Hi, I'd like us to make a plow plane, the hand plane that cuts grooves along the edge of a board for door panels and drawer bottoms. Furniture makers who work by hand keep asking for one, and many are bought as presents, so it has to look worth giving. I expect 40 a year. It will sell for about €950, so materials and work shouldn't pass €450 each.

The groove should sit anywhere from 5 to 90 mm in from the board's edge and go down to any depth up to 14 mm, where the plane stops cutting by itself. Fence and depth are set with bare hands and must hold through a day's work. We ship it with a 1/4 in (6.35 mm) iron, but it must take our coming set of eight, from 1/8 to 5/8 in (3.2 to 15.9 mm), all on the trade's usual 15.9 mm wide shank. Reckon on a 150 N push from the right hand and 50 N sideways from the left. At full depth people run it down hard, so allow 200 N on whatever stops it, sometimes all at one end. It lives in a heated workshop that is dry in winter and damp in summer. Keep it under 2 kg, and let it fit a tool-chest compartment 340 mm square and 200 mm deep without being taken apart.

We have our own wood and metal shops with manual and CNC machines. Nearby there are foundries, platers, plastic moulders, sheet-metal cutters, printing bureaus and a heat treater, and the usual merchants sell us timber, plastics, metal stock and fasteners.

---

**What the plane has to resist**

The cutting edge sees about the 150 N of the push. The left hand puts 50 N on the fence. The depth stop takes 200 N at one end. Two more loads come from the fingers: about 5 Nm on a large fence knob, and 1 Nm on a small depth knob turned hard against its stop.

**Decisions**

1. **A wooden body with its handle in one piece.** A solid iron block of 200 × 45 × 78 mm would weigh 5 kg (702 cm³ × 7.2 g/cm³). A ribbed casting could be lighter, but a €3,000 pattern would cost €75 a plane in the first year, a sixth of the target. I choose rosewood: dense, hard-wearing and handsome when oiled. The grain runs lengthwise. The closed handle is 26 mm thick and joined to the body at both ends, so a knock does not fall on one short-grained root.

2. **Threaded arms for the fence.** Plain arms locked by small wedges are cheaper, but locking can shift the setting, and both ends must be tapped parallel. Two 12 mm steel rods 295 mm long would weigh 0.52 kg, a quarter of the allowance. Two maple arms 115 mm apart, each with an inner and an outer nut, set each end finely and clamp the body between the nuts.
   - The thread is 22 mm across at 3.4 mm pitch, coarse enough for wood. Its lead angle is 3.1° (3.4 / (π × 20)), so friction holds it.
   - 5 Nm on a nut pulls about 1.1 kN (T / 0.2d), or 4.5 MPa on the 18 mm core.
   - The threaded length ends at 201 mm: 14.5 inner nut + 54 body + 108 travel + 24.5 left in the outer nut.
   - The body's bores are plain, 22.5 mm, with mouths rounded to R2 so that the crests ride over them.

3. **Nuts and tips in cast acrylic.** They are large for the hand: 52 mm across outside the body, 49.4 mm inside. The outer pair in brass would add over 0.7 kg and break the mass limit. Acrylic turns cleanly and polishes to a pale contrast with the wood.

4. **Two steel skates, 3 mm thick.** They must follow the narrowest iron, 3.2 mm, into its groove. They are separate, with a 2.5 mm mouth ahead of the edge for the shaving. Both are screwed to one routed wall, which keeps them in line. They stand 20 mm below the body.

5. **The iron rides on the rear skate.** The iron lies at 50°. The rear skate's front edge is a ridge that sits in a V-groove in the iron's back. This centres every width of iron and supports it to the heel of its bevel, about 11 mm from the cutting edge. The wooden bed alone would leave at least 26 mm unsupported (20 / sin 50°). From 25 mm below the top the bed falls away by 0.5°, so that the iron rests on the upper bed and the skate and cannot rock on wood between them.

6. **A wedge holds the iron.** A lever cap would need a cross pin and a special metal part in a slot only 16.4 mm wide. A 10° maple wedge holds by friction: at a coefficient of 0.2, anything below about 22° stays put. The iron tapers by 1° and is thickest at its edge, so the cutting force draws it tighter. The wedge's tip and the body's throat are scooped 40° askew, and roll the shaving out away from the fence.

7. **A screw sets the depth.** A sliding stop clamped from the side would need 500 N of grip to resist 200 N (200 / (2 × 0.2)), bearing on wood. I use an M6 thumbscrew that turns without rising and moves a rectangular brass post by 1 mm a turn.
   - The shoe under the post is 4 mm thick, which leaves 16 mm of the skates' 20 mm for depth.
   - With 200 N at its end, the shoe sees 185 MPa beside the post (200 × 34.5 / (14 × 4² / 6)). S355 steel gives a factor of 1.9.
   - A collar, locked by a nut, bears solidly under the brass top plate. A light wave washer above the plate only brakes the thumbscrew and carries none of the stop's load.
   - The post has 0.1 mm of play along the grain and 0.2 mm across it, where the mortise shrinks in dry air.

8. **A fence cut away under the stop.** The fence is rosewood, 36 mm high and 75 mm wide. Its top lies 3 mm below the body, so it can pass underneath. A 17.5 mm deep recess clears the shoe and iron when the fence is close in, and still leaves 18.5 mm of unbroken guiding face below.

**Making 40 a year**

No moulds or dies; all tooling is standard or simple jigs.

- Body and fence: routed from squared blanks and oiled. The body's mortises are open at both ends, so they can be squared by hand tools or a broach. Other inside corners keep the cutter's radius.
- Arms: foot routed, stem and thread turned. This needs blunt crests and a run-out beside the foot.
- Wedge: routed from board with the grain along it, then scooped.
- Nuts, finials and end caps: turned from acrylic rod and polished.
- Iron: O1 steel, laser-cut, milled, hardened to 60 HRC and ground, with the bevel ground last.
- Skates and shoe: laser-cut from stock plate, machined and blackened.
- Top plate: laser-cut from brass sheet. Post: milled from brass bar.
- Thumbscrew and collar: turned from free-cutting steel.
- Bought: wood screws, M3 screws, lock nut and wave washer.

**Putting it together**

1. Screw both skates to the body.
2. Drop the post in from above, since its rim cannot pass the mortise, and screw the shoe on from below.
3. Put the wave washer, top plate and collar on the thumbscrew. Run the collar up until the washer is flat, back it off a sixth of a turn and jam the lock nut against it.
4. Turn the thumbscrew into the post and screw the plate down.
5. Screw the arms to the fence, glue on finials and caps, and run on the inner nuts. The caps are 17.5 mm across and the nuts' bores 18.5 mm, so the nuts pass.
6. Slide the arms through the body and run on the outer nuts.
7. Fit the iron, then the wedge.

**Check against the brief**

| Target | Verdict |
|---|---|
| Groove 5 to 90 mm from the edge | Met. Fence to skate is 2 to 110 mm; even the 5/8 in iron reaches 103 mm. |
| Depth to 14 mm | Met: 0 to 16 mm. |
| Fence and depth set by bare hands | Met, without tools: the fence nuts run freely and are at least 49.4 mm across; the thumbscrew's washer drags by under 0.05 Nm (2 × 0.2 × 20 N × 6 mm), against 1 Nm from the fingers. |
| Settings hold for a day | To be tested. |
| Irons 3.2 to 15.9 mm | Met by the plane: 3 mm skates, 16.4 mm mortise. The 3.2 mm iron is still to be designed: with the 6.35 mm iron's 5° side relief its back would be about 2.2 mm wide, less than the 2.6 mm V-groove, so it needs less relief. |
| 150 N push, 50 N side load | To be tested. The handle's thinnest place is about 12 mm of wood above the hand hole. |
| 200 N on one end of the stop | Shoe met by calculation; its M3 screws, the post's bearing in the mortise and the plate screws' hold in the wood are to be tested. |
| Dry winters, damp summers | To be tested. The maple arms swell in damp air and the acrylic nuts do not; if the threads' 0.5 mm of play doesn't take this up, it must be widened. |
| Under 2 kg | Met: 1.8 kg, summed over the pieces. |
| 340 × 340 × 200 mm | Met: about 302 × 298 × 180 mm at the widest fence setting. |
| €450 | Not costed. Standard tooling, stock plate and bought fasteners serve it, but materials and shop hours have to be added up before release. |
| 40 a year | Met by the choice of processes: under one plane a week (40 / 52), with no moulds or dies. |
| Looks worth giving | Not shown yet; to be judged on a first finished plane. |

Trade-offs I accept:

- The shoe has no side lock. Its ends can rock by about 0.1 mm and swing by just under 0.5 mm, with 1 mm to the skates.
- The fence has no wear strip, so its face will need truing in time.
- The narrowest iron clears the skates by only 0.1 mm a side, so they must be fitted in line.

Still open: the arms' feet are short-grained and could split in a fall. They need a dowel glued in across the grain, which isn't in the model yet.

design.py (build123d, millimetres) builds the pieces and their assembly, and ends with product, the parts list, where each made piece names the folder of its shop programs. Its other words: bodies: what moves as one, the first standing still; joins: how the copies of a body hold; joints: a tree, each at 0 in the pose drawn; after: joints that move first; holds_by: the pair that keeps a setting, or hand, or load; lifted: off the floor for this move; stops: copies that meet at the end of a range; couples: gears, screws, belts and cables; order: each copy with the way it comes from, and how far; show: about six seconds of the product at work; comes_out: pulls right out; yearly: how many are made in a year; spec: the ratings, loads, sizes and flows of such a product.

FILE: design.py
"""Handled screw-arm plow plane.

Places run along x from the toe, along y from the body's fence side, and along z from its top.
An outline is a list of corners: (u, v), or (u, v, radius) where the corner is rounded.
"""
from math import atan2, cos, degrees, radians, sin, tan

from build123d import *


# Body
STOCK_L, STOCK_H, TOP_W, ARRIS = 247, 78, 45, 1
STOCK_W, SHOULDER_Z = 54, -24  # raised band under the outer nuts
REBATE_Z = -60  # roof of the rebate for the skates
ARM_XS, ARM_Z = (42.5, 157.5), -43
BORE_D, BORE_MOUTH_R = 22.5, 2  # plain bores in which the arms slide; the crests ride over their rounded mouths
HANDLE_Y, HANDLE_T, LEDGE_Z = 11, 26, -54
RAMP_X, CREASE_X, HEEL_X, HORN_X, GRIP_X = 151, 188, 234, 259, 270
GRIP_R, HEEL_R = 12, 10
CREASE_R = 4.5  # the crease at the foot of the horn keeps the cutter's radius
HANDLE_FAR = HANDLE_Y + HANDLE_T
STOCK_SECTION = [(0, -STOCK_H), (STOCK_W, -STOCK_H), (STOCK_W, SHOULDER_Z), (TOP_W, SHOULDER_Z + STOCK_W - TOP_W), (TOP_W, -ARRIS),
                 (HANDLE_FAR, TOP_W - HANDLE_FAR - ARRIS), (HANDLE_Y, HANDLE_Y - ARRIS), (0, -ARRIS)]
BODY_SIDE = [(0, 0, ARRIS), (0, -STOCK_H, ARRIS), (HEEL_X, -STOCK_H), (238, REBATE_Z, 12), (276, REBATE_Z), (276, 29), (240, 42.5, 80),
             (198, 31, 38), (CREASE_X, 12, CREASE_R), (173, 12, 30), (RAMP_X, 0, 20)]
GRIP_BACK = [(GRIP_X, -STOCK_H), (271, -46, 55), (255, -13, 120), (232, 23, 10), (252, 30, 30), (GRIP_X, 30)]
HANDLE_SIDE = [*GRIP_BACK, (GRIP_X, 50), (RAMP_X, 50), (RAMP_X, -STOCK_H)]
HAND_HOLE = [(167, 1, 20), (209, 1, 28), (243, LEDGE_Z - 1, 18), (180, LEDGE_Z - 1, 14)]
FINGER_RECESS = [(252, LEDGE_Z), (252, 11), (172.5, 11, 11), (177, -21, 80), (194, LEDGE_Z, 20)]

# Arms
THREAD_D, PITCH = 22, 3.4
THREAD_DEPTH, THREAD_TIP, THREAD_ANGLE, THREAD_PLAY = 2, 0.6, 60, 0.5
STEM_L, STEM_LEAD, STEM_END_D = 206, 5, 17.5
RELIEF = 3  # run-out for the threading tool at the foot
TENON_D, TENON_L, GLUE = 8, 10, 0.1  # tenons for cap and finial
FOOT_Y, FOOT_L, FOOT_W, FOOT_DROP, FOOT_SEAT, FOOT_FACET = -72.5, 52, 23, 38, 28, 6.5
FOOT_SIDE = [(-FOOT_W / 2, 0), (-FOOT_W / 2, -FOOT_L), (10, -FOOT_L), (10.5, -48.5, 2.7), (19, -46, 8), (22, -37, 7), (31, -34),
             (33, -FOOT_SEAT, 2.7), (FOOT_DROP, -FOOT_SEAT), (FOOT_DROP, 0)]
ROOT_D = THREAD_D - 2 * THREAD_DEPTH

# Nuts and tips, as (radius, length)
OUTER_NUT_L, INNER_NUT_L, FINIAL_L, CAP_L, CAP_TIP_D = 49.5, 14.5, 19.5, 17, 14.5
NUT_BORE, NUT_CHAMFER, SOCKET_L = ROOT_D + THREAD_PLAY, 1.5, TENON_L + 1
OUTER_NUT = [(15, OUTER_NUT_L, 1), (15, 47.5), (26, 41.5, 17), (26, 23, 17), (17.5, 14.5), (13.5, 7, 3), (22, 5.5, 2), (22, 0, 1)]
NECK_RING, NECK_RING_W = (17.1, 14.5), 0.8
INNER_NUT = [(24.7, INNER_NUT_L, 1), (24.7, 12.4, 0.8), (23.7, 12.4), (21, 8.7, 4.5), (23.7, 5), (24.7, 5, 0.8),
             (24.7, 2.2, 1.2), (20, 2.2), (19, 0)]
INNER_NUT_DISH = [(22.8, INNER_NUT_L), (22.5, 13.7), (20.5, 13.7), (14, 13)]
FINIAL = [(4.2, FINIAL_L, 0.4), (4.2, 18.6), (9.8, 16.5, 6), (9.8, 9.4, 6), (7.3, 7.1), (7.9, 6.4), (6.5, 5, 1.2), (6.5, 3, 1.2),
          (9.2, 3), (9.2, 0)]
END_CAP = [(CAP_TIP_D / 2, CAP_L, 1), (STEM_END_D / 2, 0)]
CAP_RING_W, CAP_RING_DEPTH, CAP_RING_ZS = 0.5, 0.3, (1.7, 3.4, 13, 14.7)
CAP_RINGS = [((STEM_END_D + (CAP_TIP_D - STEM_END_D) * z / CAP_L) / 2 - CAP_RING_DEPTH, z) for z in CAP_RING_ZS]

# Fence, from its guiding face and its top
FENCE_Y, FENCE_Z, FENCE_W, FENCE_END, FENCE_EDGE_R = -32, ARM_Z - FOOT_DROP, 75, 234, 2
FENCE_H, FENCE_FLAT = 36, 12  # height, and thickness under the feet
ROUTED_R = 2.2  # inside corners of nose and recess
FENCE_PLAN = [(FENCE_END, 0), (-31, 0), (-33, -25, 18), (-11.5, -25.5, ROUTED_R), (-10, -31, 4), (-5, -33, ROUTED_R), (-3.5, -40, 3),
              (1.5, -41, ROUTED_R), (1.5, -62), (3, -66), (6, -66.5, ROUTED_R), (8.5, -FENCE_W, 7), (FENCE_END, -FENCE_W)]
FENCE_SECTION = [(0, 0), (-FENCE_W, 0, FENCE_EDGE_R), (-FENCE_W, -8, 5), (-67, -8), (-67, -FENCE_FLAT), (-43, -FENCE_FLAT), (-43, -14),
                 (-37, -14, 5), (-37, -21), (-34, -21), (-34, -23), (-25, -FENCE_H, 24), (0, -FENCE_H)]  # moulded underside
RECESS_X, RECESS_L, RECESS_W, RECESS_DEPTH = 86, 128, 19.5, 17.5
BRAD_COUNT, BRAD_PITCH, BRAD_Y, BRAD_D, BRAD_DEPTH = 6, 20.5, -7.5, 2.5, 4  # row of small holes in the recess

# Iron and wedge
BED_X, MORTISE_X, BED_ANGLE, IRON_TAPER, WEDGE_ANGLE = 152.5, 119, 50, 1, 10
IRON_Y, IRON_L, IRON_T = 29.5, 214, 6  # length, and thickness at the edge
IRON_W, MORTISE_W = 15.9, 16.4  # the 5/8 in shank that all plow irons of a set share
BED_Z, BED_RELIEF = -25, 0.5  # below this the bed falls away, so the wedge always presses the iron onto the skate
BLADE_W, BLADE_L, FLARE_R, BEVEL, SHAVING = 6.35, 65, 8, 28, 0.2  # a 1/4 in iron
SIDE_RELIEF = 5  # the blade narrows toward its back, and only the corners of its edge touch the groove
VEE_L, VEE_DEPTH, VEE_R = 90, 1.3, 0.5  # groove that rides on the rear skate
IRON_PLAN = [(0, IRON_W / 2), (0, -IRON_W / 2), (IRON_L, -IRON_W / 2, 11), (IRON_L, 12, 8), (IRON_L - 11, 12, 4), (IRON_L - 14, IRON_W / 2, 4)]
IRON_FLANK = [(0, 0), (BLADE_L, 0, FLARE_R), (BLADE_L + IRON_W, IRON_W / 2), (0, IRON_W / 2)]  # cut away beside the blade
WEDGE_TIP, FEATHER = -100, 25  # the wedge's tip is scooped to a feather edge on the iron
THROAT_D, THROAT_SKEW = 20, 40  # scoop and throat lie askew, and roll the shaving out away from the fence
THROAT_STEP = 1.5  # the throat stands back from the scoop, so that no lip meets the shaving
WEDGE_GRIP = 0.03  # driven home, the wedge is squeezed this much by the iron and by the mortise
WEDGE_SHOULDER, WEDGE_ARRIS = 14, 0.7
WEDGE_HEAD = [(17, 18.8, 8), (36, 18.8, 3.2), (38.5, 27, 2), (53, 29.5, 26), (72, 15, 16), (68, 0)]

# Skates
SKATE_T, SKATE_DROP, SKATE_R, MOUTH, RIDGE_LAND = 3, 20, 8, 2.5, 0.8
FRONT_SCREW_XS, REAR_SCREW_XS, SKATE_SCREW_Z = (13, 31, 49), (115, 165, 215), -67.5
SOLE_Z, KEEL_W, RIDGE_H = -STOCK_H - SKATE_DROP, IRON_Y - SKATE_T / 2, VEE_DEPTH - RIDGE_LAND / 2

# Depth stop
STOP_X, STOP_Y, PLATE_L, PLATE_W, PLATE_SCREW_PITCH = 74, 12, 52, 16.5, 39
PLATE_T, PLATE_PLAY = 5, 0.4  # bears the thumbscrew turned hard against a stop
PLATE_R = 1  # corners suit the routed seat
THUMB_W, THUMB_LOW, THUMB_TOP, THUMB_T, THUMB_TAPER = 25, 6, 27, 4.5, 6
SCREW_D, SCREW_PITCH, SCREW_L, JOURNAL_L = 6, 1, 44, 3.5  # M6 stem, in one with the head
JOURNAL_PLAY = 0.4  # the stem floats in the plate, so the mortise alone takes the shoe's tilt
COLLAR_D, COLLAR_H, COLLAR_AF = 12, 6, 10  # tapped; it bears the work's thrust solidly on the plate
LOCK_NUT_AF, LOCK_NUT_H = 10, 3  # ISO 4035 nut, jammed against the collar
WASHER_BORE, WASHER_D, WASHER_T, WASHER_FREE = 6.4, 12, 0.25, 0.75  # light wave washer, elastic even when flat
WASHER_GAP = 0.4  # drawn down to this under the head by the collar, it keeps the depth as set
POST_L, POST_W, POST_H, POST_TAP = 18, 10, 61, 28.5  # rectangular post and its mortise
POST_PLAY = 0.1, 0.2  # along the grain, and across it, where the wood shrinks
POST_RIM, POST_RIM_H, POST_RIM_R, RIM_PLAY = 2, 4, 4, 1  # stops the shoe level with the skate
SHOE_L, SHOE_T, SHOE_BEVEL, SHOE_SCREW_PITCH, SHOE_TAP = 90, 4, 1.5, 9, 7.5
SHOE_PLAN = [(-SHOE_L / 2, -POST_W / 2, 2), (SHOE_L / 2, -POST_W / 2, 2), (SHOE_L / 2, 15, 2), (19, 15, 2), (19, 9, 3), (-17, 9, 3),
             (-17, 15, 2), (-SHOE_L / 2, 15, 2)]  # notched for the widest iron
GROOVE_DEPTH = 8  # as set
THUMB_STEM = [(SCREW_D / 2 - 0.7, -SCREW_L), (SCREW_D / 2, 0.7 - SCREW_L), (SCREW_D / 2, 0)]
THUMB_NECK = [(6, 0), (6, 1.5, 1), (3.5, 4, 1), (3.5, THUMB_LOW, 1)]
THUMB_HEAD = [(THUMB_W / 2, THUMB_LOW + 1.5, 9), (THUMB_W / 2, THUMB_TOP, 11), (0, THUMB_TOP)]
PLATE_SEAT = PLATE_L + PLATE_PLAY, PLATE_W + PLATE_PLAY, PLATE_R + PLATE_PLAY / 2
POST_SHANK = POST_L - POST_PLAY[0], POST_W - POST_PLAY[1]
POST_HEAD = POST_L - RIM_PLAY, POST_W + 2 * POST_RIM, POST_RIM_R
POST_ROOM, POST_ROOM_Z = (POST_L, POST_HEAD[1] + RIM_PLAY, POST_RIM_R + RIM_PLAY / 2), SOLE_Z + SHOE_T + POST_H - POST_RIM_H

# Screws, as (diameter, length), and how they are turned
PLATE_SCREW, PLATE_SCREW_TURNS, THUMB_TURN = (5, 25), (90, 62), 33
PLATE_SHANK = 0.4 * PLATE_SCREW[1]  # plain part of a DIN 96 screw
SKATE_SCREW, FENCE_SCREW, SHOE_SCREW = (3.5, 25), (4, 35), (3, 10)
FENCE_SCREW_Y = FOOT_Y - FOOT_SEAT / 2
PLATE_PILOT, SKATE_PILOT, FENCE_PILOT = (3.5, 26), (2.5, 23), (2.8, 24)
PLATE_HOLE, SKATE_HOLE, FENCE_HOLE, SHOE_HOLE = 5.5, 3.7, 4.2, 3.4


def along(x, angle, z):
    """The point at height z of a slope that leaves the body's top at x."""
    return x + z / tan(radians(angle)), z


# Slanted places
FACE_ANGLE = BED_ANGLE - IRON_TAPER
BREAST_ANGLE = FACE_ANGLE + WEDGE_ANGLE
BED_SIN, BED_COS = sin(radians(BED_ANGLE)), cos(radians(BED_ANGLE))
BACK_X, BACK_Z = along(BED_X, BED_ANGLE, SOLE_Z - SHAVING - IRON_T * BED_COS)
EDGE_X, RIDGE_X = BACK_X - IRON_T * BED_SIN, BED_X - RIDGE_H / BED_SIN
FACE_X = EDGE_X + (SHAVING - SOLE_Z) / tan(radians(FACE_ANGLE))
WEDGE_T = (FACE_X - MORTISE_X) * sin(radians(BREAST_ANGLE)) / cos(radians(WEDGE_ANGLE)) + 2 * WEDGE_GRIP
WEDGE_SIDE = [(WEDGE_TIP, 0), *[(u, WEDGE_T + u * tan(radians(WEDGE_ANGLE))) for u in (WEDGE_TIP, WEDGE_SHOULDER)], *WEDGE_HEAD]
ON_IRON = Pos(FACE_X, IRON_Y) * Rot(0, -FACE_ANGLE, 0)
THROAT_H = THROAT_D / 2 * cos(radians(FEATHER))
THROAT_ENDS = WEDGE_TIP - 2 * THROAT_D, WEDGE_TIP - THROAT_D / 2 * sin(radians(FEATHER))
HOLLOW_ANGLE = BED_ANGLE + BED_RELIEF
HOLLOW_X = along(BED_X, BED_ANGLE, BED_Z)[0] - BED_Z / tan(radians(HOLLOW_ANGLE))
MORTISE = [along(MORTISE_X, BREAST_ANGLE, 8), along(MORTISE_X, BREAST_ANGLE, -STOCK_H), along(HOLLOW_X, HOLLOW_ANGLE, -STOCK_H),
           along(BED_X, BED_ANGLE, BED_Z), along(BED_X, BED_ANGLE, 8)]
FRONT_SKATE = [(0, REBATE_Z), (0, SOLE_Z, SKATE_R), (EDGE_X - MOUTH, SOLE_Z), (EDGE_X - MOUTH, -STOCK_H, 30), (EDGE_X + 6, REBATE_Z)]
REAR_SKATE = [along(RIDGE_X, BED_ANGLE, REBATE_Z), along(RIDGE_X, BED_ANGLE, SOLE_Z), (HEEL_X, SOLE_Z, SKATE_R), (HEEL_X, REBATE_Z)]

LEAN = degrees(atan2(SOLE_Z - SHAVING - FENCE_Z + FENCE_H, IRON_Y + BLADE_W / 2 - FENCE_Y))
REST = Rot(-LEAN, 0, 0) * Pos(0, -FENCE_Y, FENCE_H - FENCE_Z)
UP, DOWN, FLIP = (Align.CENTER, Align.CENTER, Align.MIN), (Align.CENTER, Align.CENTER, Align.MAX), Rot(180, 0, 0)


def outline(corners):
    """The face inside a list of corners."""
    with BuildSketch() as sketch:
        with BuildLine():
            FilletPolyline([c[:2] for c in corners], radius=[c[2] if len(c) > 2 else 0 for c in corners], close=True)
        make_face()
    return sketch.face()


def thread_grooves(root_d, outward, length):
    """The turns of a right-hand V-groove that opens outward (1) or inward (-1) from root_d."""
    root, rise = root_d / 2, THREAD_DEPTH + 0.2
    mouth, half = root + outward * rise, THREAD_TIP / 2 + rise * tan(radians(THREAD_ANGLE / 2))
    with BuildPart() as groove:
        with BuildLine() as path:
            Helix(PITCH, PITCH, root)
        with BuildSketch(Plane.XZ):
            add(outline([(root, -THREAD_TIP / 2), (mouth, -half), (mouth, half), (root, THREAD_TIP / 2)]))
        sweep(path=path.line, is_frenet=True)
    return [Pos(0, 0, k * PITCH) * groove.part for k in range(-1, int(length / PITCH) + 2)]


def handle():
    """The closed handle, with its grip and the tip of its horn rounded, and its top edges eased."""
    with BuildPart() as tote:
        with BuildSketch(Plane.XZ.offset(-HANDLE_Y)):
            add(outline(HANDLE_SIDE))
            add(outline(HAND_HOLE), mode=Mode.SUBTRACT)
        extrude(amount=-HANDLE_T)
        fillet(tote.edges().filter_by(GeomType.CIRCLE), GRIP_R)
        with BuildSketch(Pos(HORN_X, HANDLE_Y + HANDLE_T / 2, GRIP_R)):
            Rectangle(2 * GRIP_R, 2 * HANDLE_T)
            RectangleRounded(4 * GRIP_R, HANDLE_T + 0.1, GRIP_R, align=(Align.MAX, Align.CENTER), mode=Mode.SUBTRACT)
        extrude(amount=STOCK_H, mode=Mode.SUBTRACT)
        with BuildPart(mode=Mode.INTERSECT) as eased:
            with BuildSketch(Plane.XZ.offset(-HANDLE_Y)):
                add(outline(BODY_SIDE))
            extrude(amount=-HANDLE_T)
            chamfer(eased.edges().filter_by(Plane.XZ).filter_by_position(Axis.Z, 0, STOCK_H), ARRIS)
    return tote.part


def throat():
    """The shaving's way out, as it lies on the iron's face."""
    with BuildPart() as way_out:
        with BuildSketch(Plane.XZ.offset(MORTISE_W / 2)):
            SlotCenterPoint((sum(THROAT_ENDS) / 2, THROAT_H), (THROAT_ENDS[1], THROAT_H), THROAT_D)
        extrude(amount=STOCK_W, dir=Vector(0, 1).rotate(Axis.Z, -THROAT_SKEW))
    return way_out.part


def make_body():
    with BuildPart() as body:
        with BuildSketch(Plane.YZ):
            add(outline(STOCK_SECTION))
        extrude(amount=STOCK_L)
        with BuildSketch(Plane.XZ):
            add(outline(FINGER_RECESS))
        extrude(amount=-STOCK_W, mode=Mode.SUBTRACT)
        fillet(body.edges().filter_by(Axis.Z).group_by(Axis.X)[-1], HEEL_R)
        add(handle())
        with BuildSketch(Plane.XZ):
            add(outline(BODY_SIDE))
            with Locations([(x, ARM_Z) for x in ARM_XS]):
                Circle(BORE_D / 2, mode=Mode.SUBTRACT)
        extrude(amount=-STOCK_W, mode=Mode.INTERSECT)
        fillet(body.edges().filter_by(GeomType.CIRCLE).group_by(SortBy.RADIUS).group(BORE_D / 2), BORE_MOUTH_R)
        # rebate and pilot holes for the skates
        with Locations((0, KEEL_W, -STOCK_H)):
            Box(STOCK_L, STOCK_W, STOCK_H + REBATE_Z, align=Align.MIN, mode=Mode.SUBTRACT)
        with Locations([Pos(x, KEEL_W, SKATE_SCREW_Z) * Rot(-90, 0, 0) for x in FRONT_SCREW_XS + REAR_SCREW_XS]):
            Hole(SKATE_PILOT[0] / 2, SKATE_PILOT[1])
        # wedge mortise and throat
        with BuildSketch(Plane.XZ.offset(-IRON_Y)):
            add(outline(MORTISE))
        extrude(amount=MORTISE_W / 2, both=True, mode=Mode.SUBTRACT)
        add(ON_IRON * Pos(THROAT_STEP, 0) * throat(), mode=Mode.SUBTRACT)
        # stepped mortise for the post, and seat for the top plate
        with BuildSketch(Pos(STOP_X, STOP_Y)):
            Rectangle(POST_L, POST_W)
        extrude(amount=-STOCK_H, mode=Mode.SUBTRACT)
        with BuildSketch(Pos(STOP_X, STOP_Y)):
            RectangleRounded(*POST_ROOM)
        extrude(amount=POST_ROOM_Z, mode=Mode.SUBTRACT)
        with BuildSketch(Pos(STOP_X, STOP_Y)):
            RectangleRounded(*PLATE_SEAT)
        extrude(amount=-PLATE_T, mode=Mode.SUBTRACT)
        with Locations((STOP_X, STOP_Y)), GridLocations(PLATE_SCREW_PITCH, 0, 2, 1):
            Hole(PLATE_PILOT[0] / 2, PLATE_PILOT[1])
            Hole(PLATE_HOLE / 2, PLATE_SHANK)
    return body.part


def make_fence():
    with BuildPart() as fence:
        with BuildSketch(Plane.YZ):
            add(outline(FENCE_SECTION))
        extrude(amount=FENCE_END, both=True)
        with BuildSketch():
            add(outline(FENCE_PLAN))
        extrude(amount=-FENCE_H, mode=Mode.INTERSECT)
        with BuildSketch(Pos(RECESS_X, 0)):
            RectangleRounded(RECESS_L, 2 * RECESS_W, ROUTED_R)
        extrude(amount=-RECESS_DEPTH, mode=Mode.SUBTRACT)
        with Locations((RECESS_X, BRAD_Y, -RECESS_DEPTH)), GridLocations(BRAD_PITCH, 0, BRAD_COUNT, 1):
            Hole(BRAD_D / 2, BRAD_DEPTH)
        with Locations([Pos(x, FENCE_SCREW_Y - FENCE_Y, -FENCE_FLAT) * FLIP for x in ARM_XS]):
            CounterSinkHole(FENCE_HOLE / 2, FENCE_SCREW[0], counter_sink_angle=90)  # for countersunk wood screws
    return fence.part


def make_arm():
    with BuildPart() as arm:
        with BuildSketch(Plane.YZ):
            add(outline([(0, RELIEF), (THREAD_D / 2, RELIEF), (THREAD_D / 2, STEM_L - STEM_LEAD), (STEM_END_D / 2, STEM_L), (0, STEM_L)]))
        revolve()
        for groove in thread_grooves(ROOT_D, 1, STEM_L):
            add(groove, mode=Mode.SUBTRACT, clean=False)
        Cylinder(STEM_END_D / 2, RELIEF, align=UP)
        with BuildPart() as foot:
            with BuildSketch(Plane.YZ):
                add(outline(FOOT_SIDE))
            extrude(amount=FOOT_W / 2, both=True)
            chamfer(foot.edges().filter_by(Axis.Z).group_by(Axis.Y)[0], FOOT_FACET)
        with Locations((0, 0, STEM_L), (0, 0, -FOOT_L - TENON_L)):
            Cylinder((TENON_D - GLUE) / 2, TENON_L, align=UP)
        with Locations(Pos(0, FOOT_DROP, -FOOT_SEAT / 2) * Rot(-90, 0, 0)):
            Hole(FENCE_PILOT[0] / 2, FENCE_PILOT[1])
    return arm.part


def make_outer_nut():
    with BuildPart() as nut:
        with BuildSketch(Plane.YZ):
            add(outline([(NUT_BORE / 2, 0), (NUT_BORE / 2, OUTER_NUT_L), *OUTER_NUT]))
            chamfer(vertices().group_by(Axis.X)[0], NUT_CHAMFER)
            with Locations(NECK_RING):
                Rectangle(2, NECK_RING_W, align=Align.MIN, mode=Mode.SUBTRACT)
        revolve()
        for groove in thread_grooves(THREAD_D + THREAD_PLAY, -1, OUTER_NUT_L):
            add(groove, mode=Mode.SUBTRACT, clean=False)
    return nut.part


def make_inner_nut():
    with BuildPart() as nut:
        with BuildSketch(Plane.YZ):
            add(outline([(NUT_BORE / 2, 0), *reversed(INNER_NUT), *INNER_NUT_DISH, (NUT_BORE / 2, INNER_NUT_DISH[-1][1])]))
            chamfer(vertices().group_by(Axis.X)[0], NUT_CHAMFER)
        revolve()
        for groove in thread_grooves(THREAD_D + THREAD_PLAY, -1, INNER_NUT_L):
            add(groove, mode=Mode.SUBTRACT, clean=False)
    return nut.part


def make_finial():
    with BuildPart() as finial:
        with BuildSketch(Plane.XZ):
            add(outline([(0, 0), (0, FINIAL_L), *FINIAL]))
        revolve()
        with Locations(FLIP):
            Hole(TENON_D / 2, SOCKET_L)
    return finial.part

def make_end_cap():
    with BuildPart() as cap:
        with BuildSketch(Plane.XZ):
            add(outline([(0, 0), (0, CAP_L), *END_CAP]))
            with Locations(CAP_RINGS):
                Rectangle(2, CAP_RING_W, align=Align.MIN, mode=Mode.SUBTRACT)
        revolve()
        with Locations(FLIP):
            Hole(TENON_D / 2, SOCKET_L)
    return cap.part


def make_wedge():
    with BuildPart() as wedge:
        with BuildSketch(Plane.XZ):
            add(outline(WEDGE_SIDE))
        extrude(amount=IRON_W / 2, both=True)
        chamfer(wedge.edges().filter_by(Plane.XZ).filter_by_position(Axis.X, WEDGE_SHOULDER, IRON_L), WEDGE_ARRIS)
        add(throat(), mode=Mode.SUBTRACT)
    return wedge.part


def make_iron():
    vee = outline([(-VEE_DEPTH, 0), (VEE_DEPTH, 0), (0, VEE_DEPTH, VEE_R)])
    with BuildPart() as iron:
        with BuildSketch():
            add(outline(IRON_PLAN))
        extrude(amount=IRON_T)
        # relieved flanks of the blade
        with BuildSketch(Pos(0, BLADE_W / 2, IRON_T) * Rot(-SIDE_RELIEF, 0, 0)):
            add(outline(IRON_FLANK))
        mirror(extrude(amount=2 * IRON_T, both=True, mode=Mode.SUBTRACT), Plane.XZ, mode=Mode.SUBTRACT)
        # bevel and taper
        with BuildSketch(Plane.XZ):
            add(outline([(0, IRON_T), (IRON_T / tan(radians(BEVEL)), 0), (IRON_L, 0), (IRON_L, IRON_T - IRON_L * tan(radians(IRON_TAPER)))]))
        extrude(amount=IRON_W, both=True, mode=Mode.INTERSECT)
        # V-groove with a round end
        with BuildSketch(Plane.YZ):
            add(vee)
        extrude(amount=VEE_L, mode=Mode.SUBTRACT)
        with BuildSketch(Plane.YZ.offset(VEE_L)):
            add(vee)
            split(bisect_by=Plane.YZ)
        revolve(axis=Axis((VEE_L, 0, 0), (0, 0, -1)), revolution_arc=180, mode=Mode.SUBTRACT)
    return iron.part


def skate(corners, screw_xs):
    """A plate whose face at y = 0 lies against the body."""
    with BuildPart() as plate:
        with BuildSketch(Plane.XZ):
            add(outline(corners))
        extrude(amount=-SKATE_T)
        with Locations([Pos(x, SKATE_T, SKATE_SCREW_Z) * Rot(-90, 0, 0) for x in screw_xs]):
            CounterSinkHole(SKATE_HOLE / 2, SKATE_SCREW[0], counter_sink_angle=90)  # for countersunk wood screws
    return plate.part


def make_front_skate():
    return skate(FRONT_SKATE, FRONT_SCREW_XS)


def make_rear_skate():
    with BuildPart() as rear:
        add(skate(REAR_SKATE, REAR_SCREW_XS))
        chamfer(rear.faces().sort_by(Axis.X)[0].edges().sort_by(SortBy.LENGTH)[-2:], (SKATE_T - RIDGE_LAND) / 2)
    return rear.part


def make_top_plate():
    with BuildPart() as plate:
        with BuildSketch():
            RectangleRounded(PLATE_L, PLATE_W, PLATE_R)
        extrude(amount=-PLATE_T)
        Hole((SCREW_D + JOURNAL_PLAY) / 2)
        with GridLocations(PLATE_SCREW_PITCH, 0, 2, 1):
            Hole(PLATE_HOLE / 2)
    return plate.part


def make_thumbscrew():
    swell = (THUMB_TOP - THUMB_LOW) * tan(radians(THUMB_TAPER))
    with BuildPart() as screw:
        with BuildSketch(Plane.XZ):
            add(outline([(0, -SCREW_L), *THUMB_STEM, *THUMB_NECK, *THUMB_HEAD]))
        revolve()
        with BuildSketch(Plane.YZ):
            add(outline([(THUMB_T / 2, THUMB_TOP), (THUMB_T / 2 + swell, THUMB_LOW), (THUMB_W, THUMB_LOW), (THUMB_W, THUMB_TOP)]))
            mirror(about=Plane.YZ)
        extrude(amount=THUMB_W, both=True, mode=Mode.SUBTRACT)
    return screw.part


def make_collar():
    with BuildPart() as collar:
        Cylinder(COLLAR_D / 2, COLLAR_H, align=DOWN)
        Box(COLLAR_D, COLLAR_AF, COLLAR_H, align=DOWN, mode=Mode.INTERSECT)
        Hole(SCREW_D / 2)  # M6
    return collar.part


def make_post():
    with BuildPart() as post:
        with BuildSketch():
            Rectangle(*POST_SHANK)
        extrude(amount=POST_H - POST_RIM_H)
        with BuildSketch(Plane.XY.offset(POST_H)):
            RectangleRounded(*POST_HEAD)
        extrude(amount=-POST_RIM_H)
        with Locations((0, 0, POST_H)):
            Hole(SCREW_D / 2, POST_TAP)  # M6
            Hole((SCREW_D - SCREW_PITCH) / 2, POST_TAP + 3 * SCREW_PITCH)
        with Locations(FLIP), GridLocations(SHOE_SCREW_PITCH, 0, 2, 1):
            Hole(SHOE_SCREW[0] / 2, SHOE_TAP)  # M3
            Hole((SHOE_SCREW[0] - 0.5) / 2, SHOE_TAP + 1.5)
    return post.part


def make_depth_shoe():
    with BuildPart() as shoe:
        Box(SHOE_L, SHOE_L, SHOE_T, align=UP)
        chamfer(shoe.edges().filter_by(Axis.Y).group_by(Axis.Z)[0], SHOE_BEVEL)
        with BuildSketch():
            add(outline(SHOE_PLAN))
        extrude(amount=SHOE_T, mode=Mode.INTERSECT)
        with Locations(FLIP), GridLocations(SHOE_SCREW_PITCH, 0, 2, 1):
            CounterSinkHole(SHOE_HOLE / 2, 1.12 * SHOE_SCREW[0], counter_sink_angle=90)  # for ISO 10642 heads
    return shoe.part


def wood_shank(d, length):
    return outline([(0, 0), (0, -length), (0.04 * d, -length), (d / 2, 1.2 * d - length), (d / 2, 0)])


def make_wood_screw(d, length):
    with BuildPart() as screw:
        with BuildSketch(Plane.XZ):
            add(wood_shank(d, length))
        revolve()
        Cone(d / 2, d, d / 2, align=DOWN)
    return screw.part


def make_plate_screw():
    """DIN 96: a slotted round head, 2 d across and 0.7 d high."""
    d, length = PLATE_SCREW
    with BuildPart() as screw:
        with BuildSketch(Plane.XZ):
            Ellipse(d, 0.7 * d)
            Rectangle(d, d, align=Align.MIN, mode=Mode.INTERSECT)
            add(wood_shank(d, length))
        revolve()
        with Locations((0, 0, 0.3 * d)):
            Box(2 * d, 0.24 * d, d, align=UP, mode=Mode.SUBTRACT)
    return screw.part


def make_shoe_screw():
    """ISO 10642: a countersunk head, 2.24 d across."""
    d, length = SHOE_SCREW
    with BuildPart() as screw:
        Cylinder(d / 2, length, align=DOWN)
        Cone(d / 2, 1.12 * d, 0.62 * d, align=DOWN)
        with BuildSketch():
            RegularPolygon(d / 3, 6, major_radius=False)
        extrude(amount=-d / 2, mode=Mode.SUBTRACT)
    return screw.part


def make_lock_nut():
    with BuildPart() as nut:
        with BuildSketch():
            RegularPolygon(LOCK_NUT_AF / 2, 6, major_radius=False)
        extrude(amount=LOCK_NUT_H)
        Hole(SCREW_D / 2)
    return nut.part


def make_wave_washer():
    """As fitted; when free, it is bowed further."""
    with BuildPart() as washer:
        with BuildSketch(Plane.XZ):
            with BuildLine():
                SagittaArc((-WASHER_D / 2, 0), (WASHER_D / 2, 0), WASHER_GAP - WASHER_T)
                offset(amount=WASHER_T, side=Side.LEFT)
            make_face()
        extrude(amount=WASHER_D, both=True)
        Cylinder(WASHER_D / 2, WASHER_D, mode=Mode.INTERSECT)
        Hole(WASHER_BORE / 2)
    return washer.part


def run_to(y):
    """A nut's place on its arm, with its thread in step."""
    return Pos(0, 0, y - FOOT_Y) * Rot(0, 0, 360 * (y - FOOT_Y) / PITCH + 180)


if __name__ == "__main__":
    arm, outer_nut, inner_nut, finial, end_cap = make_arm(), make_outer_nut(), make_inner_nut(), make_finial(), make_end_cap()
    plate_screw, shoe_screw = make_plate_screw(), make_shoe_screw()
    skate_screw, fence_screw = make_wood_screw(*SKATE_SCREW), make_wood_screw(*FENCE_SCREW)
    arms = [REST * Pos(x, FOOT_Y, ARM_Z) * Rot(-90, 0, 0) for x in ARM_XS]
    stop = REST * Pos(STOP_X, STOP_Y)
    thumb, sole = stop * Rot(0, 0, THUMB_TURN), stop * Pos(0, 0, SOLE_Z + GROOVE_DEPTH)
    plate_holes = [stop * Pos(side * PLATE_SCREW_PITCH / 2, 0) * Rot(0, 0, turn) for side, turn in zip((-1, 1), PLATE_SCREW_TURNS)]
    assembly = Compound(children=[
        REST * make_body(),  # Body-1
        REST * Pos(0, FENCE_Y, FENCE_Z) * make_fence(),  # Fence-1
        *[place * arm for place in arms],  # Arm
        *[place * run_to(STOCK_W) * outer_nut for place in arms],  # Outer nut
        *[place * run_to(0) * FLIP * inner_nut for place in arms],  # Inner nut
        *[place * Pos(0, 0, -FOOT_L) * FLIP * finial for place in arms],  # Finial
        *[place * Pos(0, 0, STEM_L) * end_cap for place in arms],  # End cap
        REST * ON_IRON * Pos(0, 0, -WEDGE_GRIP) * make_wedge(),  # Wedge-1
        REST * Pos(BACK_X, IRON_Y, BACK_Z) * Rot(0, -BED_ANGLE, 0) * make_iron(),  # Iron-1
        REST * Pos(0, KEEL_W) * make_front_skate(),  # Front skate-1
        REST * Pos(0, KEEL_W) * make_rear_skate(),  # Rear skate-1
        stop * make_top_plate(),  # Top plate-1
        stop * make_wave_washer(),  # Wave washer-1
        thumb * Pos(0, 0, WASHER_GAP) * make_thumbscrew(),  # Thumbscrew-1
        thumb * Pos(0, 0, -PLATE_T) * make_collar(),  # Collar-1
        thumb * Pos(0, 0, -PLATE_T - COLLAR_H - LOCK_NUT_H) * make_lock_nut(),  # Lock nut-1
        sole * make_depth_shoe(),  # Depth shoe-1
        sole * Pos(0, 0, SHOE_T) * make_post(),  # Post-1
        *[sole * Pos(side * SHOE_SCREW_PITCH / 2, 0) * FLIP * shoe_screw for side in (-1, 1)],  # Shoe screw
        *[place * plate_screw for place in plate_holes],  # Plate screw
        *[REST * Pos(x, KEEL_W + SKATE_T, SKATE_SCREW_Z) * Rot(-90, 0, 0) * skate_screw for x in FRONT_SCREW_XS + REAR_SCREW_XS],  # Skate screw
        *[REST * Pos(x, FENCE_SCREW_Y, FENCE_Z - FENCE_FLAT) * FLIP * fence_screw for x in ARM_XS],  # Fence screw
    ])


def at(x, y, z):
    return list((REST * Pos(x, y, z)).position)


def way(angle):
    """The direction that rises toward the heel at this angle."""
    return list(Plane(REST * Rot(0, -angle, 0)).x_dir)


def nuts(kind, mm):
    """Both inner or both outer nuts, run this far along their arms."""
    return {f"{kind} nut {n}": mm * NUT_TURN for n in (1, 2)}


def run_on(kind):
    """Both inner or both outer nuts go on over the caps."""
    return [{"put": [f"{kind} nut-{n}"], "from": ACROSS, "travel": STEM_L, "lead": PITCH, "at": axis} for k, n, axis in NUTS if k == kind]


# Travel: the groove is 0 to 16 deep. The fence clamps 2 to 110 from the skate; further out the nuts run off and the arms pull out.
FENCE_IN, FENCE_OUT, SHOE_RISE = -FOOT_Y - INNER_NUT_L, FOOT_Y + STEM_L + CAP_L, SKATE_DROP - SHOE_T - GROOVE_DEPTH
IRON_FEED = VEE_L - (REBATE_Z - BACK_Z - RIDGE_H * BED_COS) / BED_SIN
NUT_TURN, SCREW_TURN = 360 / PITCH, 360 / SCREW_PITCH
ACROSS, FENCE_SIDE = list(Plane(REST).y_dir), list(-Plane(REST).y_dir)
NUTS = [(kind, n, at(x, 0, ARM_Z)) for kind in ("Inner", "Outer") for n, x in enumerate(ARM_XS, 1)]
NUT_FREED = {"Inner": {**nuts("Outer", FENCE_OUT), "fence": -FENCE_OUT}, "Outer": {**nuts("Inner", -FENCE_IN), "fence": FENCE_IN}}

# Materials and finishes
EBONY = "rosewood", "#1b1816 wood"
BOXWOOD = "maple", "#a04a16 wood"
IVORY, AMBER_IVORY = ("acrylic", "#f3dcb0 plastic"), ("acrylic", "#e6b464 plastic")
STEEL, TURNED_STEEL = ("mild steel S235", "blackened steel"), ("free-cutting steel 11SMnPb30", "blackened steel")
MADE = {"Body": EBONY, "Fence": EBONY, "Arm": BOXWOOD, "Wedge": BOXWOOD,
        "Outer nut": AMBER_IVORY, "Inner nut": IVORY, "Finial": IVORY, "End cap": IVORY,
        "Iron": ("tool steel O1", "blackened steel"), "Front skate": STEEL, "Rear skate": STEEL,
        "Depth shoe": ("structural steel S355", "blackened steel"),
        "Top plate": ("brass C260", "blackened brass"), "Thumbscrew": TURNED_STEEL, "Collar": TURNED_STEEL, "Post": ("brass C360", "brass")}
THREADS = {"Thumbscrew": [{"male": True, "d": SCREW_D, "pitch": SCREW_PITCH, "from": [0, 0, -JOURNAL_L], "to": [0, 0, -SCREW_L]}],
           "Collar": [{"male": False, "d": SCREW_D, "pitch": SCREW_PITCH, "from": [0, 0, 0], "to": [0, 0, -COLLAR_H]}],
           "Post": [{"male": False, "d": SCREW_D, "pitch": SCREW_PITCH, "from": [0, 0, POST_H], "to": [0, 0, POST_H - POST_TAP]}]}

product = {
    "name": "Screw-arm plow plane",
    "yearly": 40,
    "pieces": {
        **{name: {"folder": name.lower().replace(" ", "_"), "material": material, "finish": finish, "threads": THREADS.get(name, [])}
           for name, (material, finish) in MADE.items()},
        "Lock nut": {"bought": f"ISO4035 M{SCREW_D}"},
        "Wave washer": {"bought": f"wave spring washer {WASHER_BORE} x {WASHER_D} x {WASHER_T}, {WASHER_FREE} free, 20 N at {WASHER_GAP}",
                        "finish": "blackened steel", "material": "spring steel", "grams": 0.2},
        "Shoe screw": {"bought": "ISO10642 M%gx%g" % SHOE_SCREW},
        "Skate screw": {"bought": "WOOD %gx%g" % SKATE_SCREW},
        "Fence screw": {"bought": "WOOD %gx%g" % FENCE_SCREW},
        "Plate screw": {"bought": "DIN 96 slotted round-head wood screw %gx%g" % PLATE_SCREW, "finish": "blackened steel", "material": "steel", "grams": 4,
                        "threads": [{"male": True, "d": PLATE_SCREW[0], "pitch": -2.2, "from": [0, 0, -PLATE_SHANK], "to": [0, 0, -PLATE_SCREW[1]]}]}},
    "bodies": {
        "stock": ["Body-1"],
        "fence": ["Fence-1", *[f"{name}-{n}" for name in ("Arm", "Finial", "End cap", "Fence screw") for n in (1, 2)]],
        **{f"{kind} nut {n}": [f"{kind} nut-{n}"] for kind, n, _ in NUTS},
        "thumbscrew": ["Thumbscrew-1", "Collar-1", "Lock nut-1"],
        "shoe": ["Depth shoe-1", "Post-1", "Shoe screw-1", "Shoe screw-2"],
        "iron": ["Iron-1"],
        "wedge": ["Wedge-1"]},
    "joins": [[f"{tip}-{n}", f"Arm-{n}", "glue"] for tip in ("Finial", "End cap") for n in (1, 2)],
    "joints": [
        {"name": "fence", "type": "slide", "on": "stock", "moves": "fence", "at": at(ARM_XS[0], 0, ARM_Z), "axis": ACROSS,
         "range": [-FENCE_OUT, FENCE_IN], "after": {**nuts("Outer", FENCE_OUT), **nuts("Inner", -FENCE_IN)},
         "comes_out": True, "lifted": True, "holds_by": ["Outer nut-1", "Body-1"]},  # all four nuts clamp the body
        *[{"name": f"{kind} nut {n}", "type": "screw", "on": "fence", "moves": f"{kind} nut {n}", "at": axis, "axis": ACROSS,
           "pitch": PITCH, "range": [-FENCE_IN * NUT_TURN, FENCE_OUT * NUT_TURN], "after": NUT_FREED[kind], "comes_out": True, "lifted": True}
          for kind, n, axis in NUTS],
        {"name": "thumbscrew", "type": "hinge", "on": "stock", "moves": "thumbscrew", "at": at(STOP_X, STOP_Y, 0), "axis": way(90),
         "range": [-SHOE_RISE * SCREW_TURN, GROOVE_DEPTH * SCREW_TURN], "holds_by": ["Wave washer-1", "Thumbscrew-1"]},
        {"name": "depth", "type": "slide", "on": "stock", "moves": "shoe", "at": at(STOP_X, STOP_Y, -STOCK_H), "axis": way(90),
         "range": [-GROOVE_DEPTH, SHOE_RISE]},
        {"name": "wedge", "type": "slide", "on": "stock", "moves": "wedge", "at": at(FACE_X, IRON_Y, 0), "axis": way(BREAST_ANGLE),
         "range": [0, -WEDGE_TIP], "comes_out": True, "holds_by": ["Wedge-1", "Body-1"]},
        {"name": "iron", "type": "slide", "on": "stock", "moves": "iron", "at": at(BED_X, IRON_Y, 0), "axis": way(BED_ANGLE),
         "range": [-IRON_FEED, 130], "after": {"wedge": 20}, "comes_out": True, "holds_by": ["Wedge-1", "Iron-1"], "lifted": True}],
    "stops": [
        {"joint": "fence", "at": FENCE_IN, "between": ["Inner nut-1", "Body-1"]},
        {"joint": "depth", "at": SHOE_RISE, "between": ["Depth shoe-1", "Body-1"]},
        {"joint": "depth", "at": -GROOVE_DEPTH, "between": ["Post-1", "Body-1"]},
        {"joint": "iron", "at": -IRON_FEED, "between": ["Iron-1", "Rear skate-1"]},
        {"joint": "wedge", "at": 0, "between": ["Wedge-1", "Iron-1"]}],
    "couples": [{"follows": "depth", "drive": "thumbscrew", "ratio": -1 / SCREW_TURN, "between": ["Post-1", "Thumbscrew-1"]}],
    "order": [
        {"put": ["Body-1"]},
        {"put": ["Front skate-1", "Rear skate-1"], "from": ACROSS, "travel": 40},
        {"put": [f"Skate screw-{n}" for n in range(1, 7)], "from": ACROSS, "travel": 60},
        {"put": ["Post-1"], "from": way(90), "travel": 100},
        {"put": ["Depth shoe-1"], "from": way(-90), "travel": 30},
        {"put": ["Shoe screw-1", "Shoe screw-2"], "from": way(-90), "travel": 30},
        {"group": "depth screw", "steps": [
            {"put": ["Thumbscrew-1"]},
            *[{"put": [f"{name}-1"], "from": way(-90), "travel": 50} for name in ("Wave washer", "Top plate", "Collar", "Lock nut")]]},
        {"put": ["@depth screw"], "from": way(90), "travel": 50},  # the thumbscrew is turned into the post
        {"put": ["Plate screw-1", "Plate screw-2"], "from": way(90), "travel": 60},
        {"group": "fence", "steps": [
            {"put": ["Fence-1"]},
            {"put": ["Arm-1", "Arm-2"], "from": way(90), "travel": 30},
            {"put": ["Fence screw-1", "Fence screw-2"], "from": way(-90), "travel": 60},
            {"put": ["Finial-1", "Finial-2"], "from": FENCE_SIDE, "travel": 20},
            {"put": ["End cap-1", "End cap-2"], "from": ACROSS, "travel": 20},
            *run_on("Inner")]},
        {"put": ["@fence"], "from": FENCE_SIDE, "travel": 160},
        *run_on("Outer"),
        {"put": ["Iron-1"], "from": way(BED_ANGLE), "travel": 150},
        {"put": ["Wedge-1"], "from": way(BREAST_ANGLE), "travel": 110}],
    "show": [
        {"move": nuts("Outer", 8 * PITCH), "seconds": 1.2},
        {"move": {"fence": -8 * PITCH}, "seconds": 0.8},
        {"move": nuts("Inner", 8 * PITCH), "seconds": 1.2},
        {"move": {"thumbscrew": GROOVE_DEPTH * SCREW_TURN}, "seconds": 1},
        {"move": {"thumbscrew": 0}, "seconds": 1},
        {"move": {"wedge": 20}, "seconds": 0.4},
        {"move": {"iron": 15}, "seconds": 0.4},
        {"move": {"iron": 0}, "seconds": 0.4},
        {"move": {"wedge": 0}, "seconds": 0.4}],
    "spec": {
        "grams": 1800,
        "work": [{"drive": "thumbscrew", "by": "finger", "out": "depth", "travel": 15, "newtons": 20}],
        "loads": [{"on": "Body-1", "newtons": 150, "way": way(200), "at": at(STOCK_L, HANDLE_Y + HANDLE_T / 2, LEDGE_Z / 2)},
                  {"on": "Fence-1", "newtons": 50, "way": ACROSS},
                  {"on": "Iron-1", "newtons": 150, "way": way(0), "at": at(EDGE_X, IRON_Y, SOLE_Z)},
                  {"on": "Depth shoe-1", "newtons": 200, "way": way(90), "at": at(STOP_X - SHOE_L / 2 + SHOE_BEVEL, STOP_Y, SOLE_Z + GROOVE_DEPTH)},
                  {"joint": "thumbscrew", "newton_metres": 1},
                  {"joint": "Outer nut 1", "newton_metres": 5}]},
}
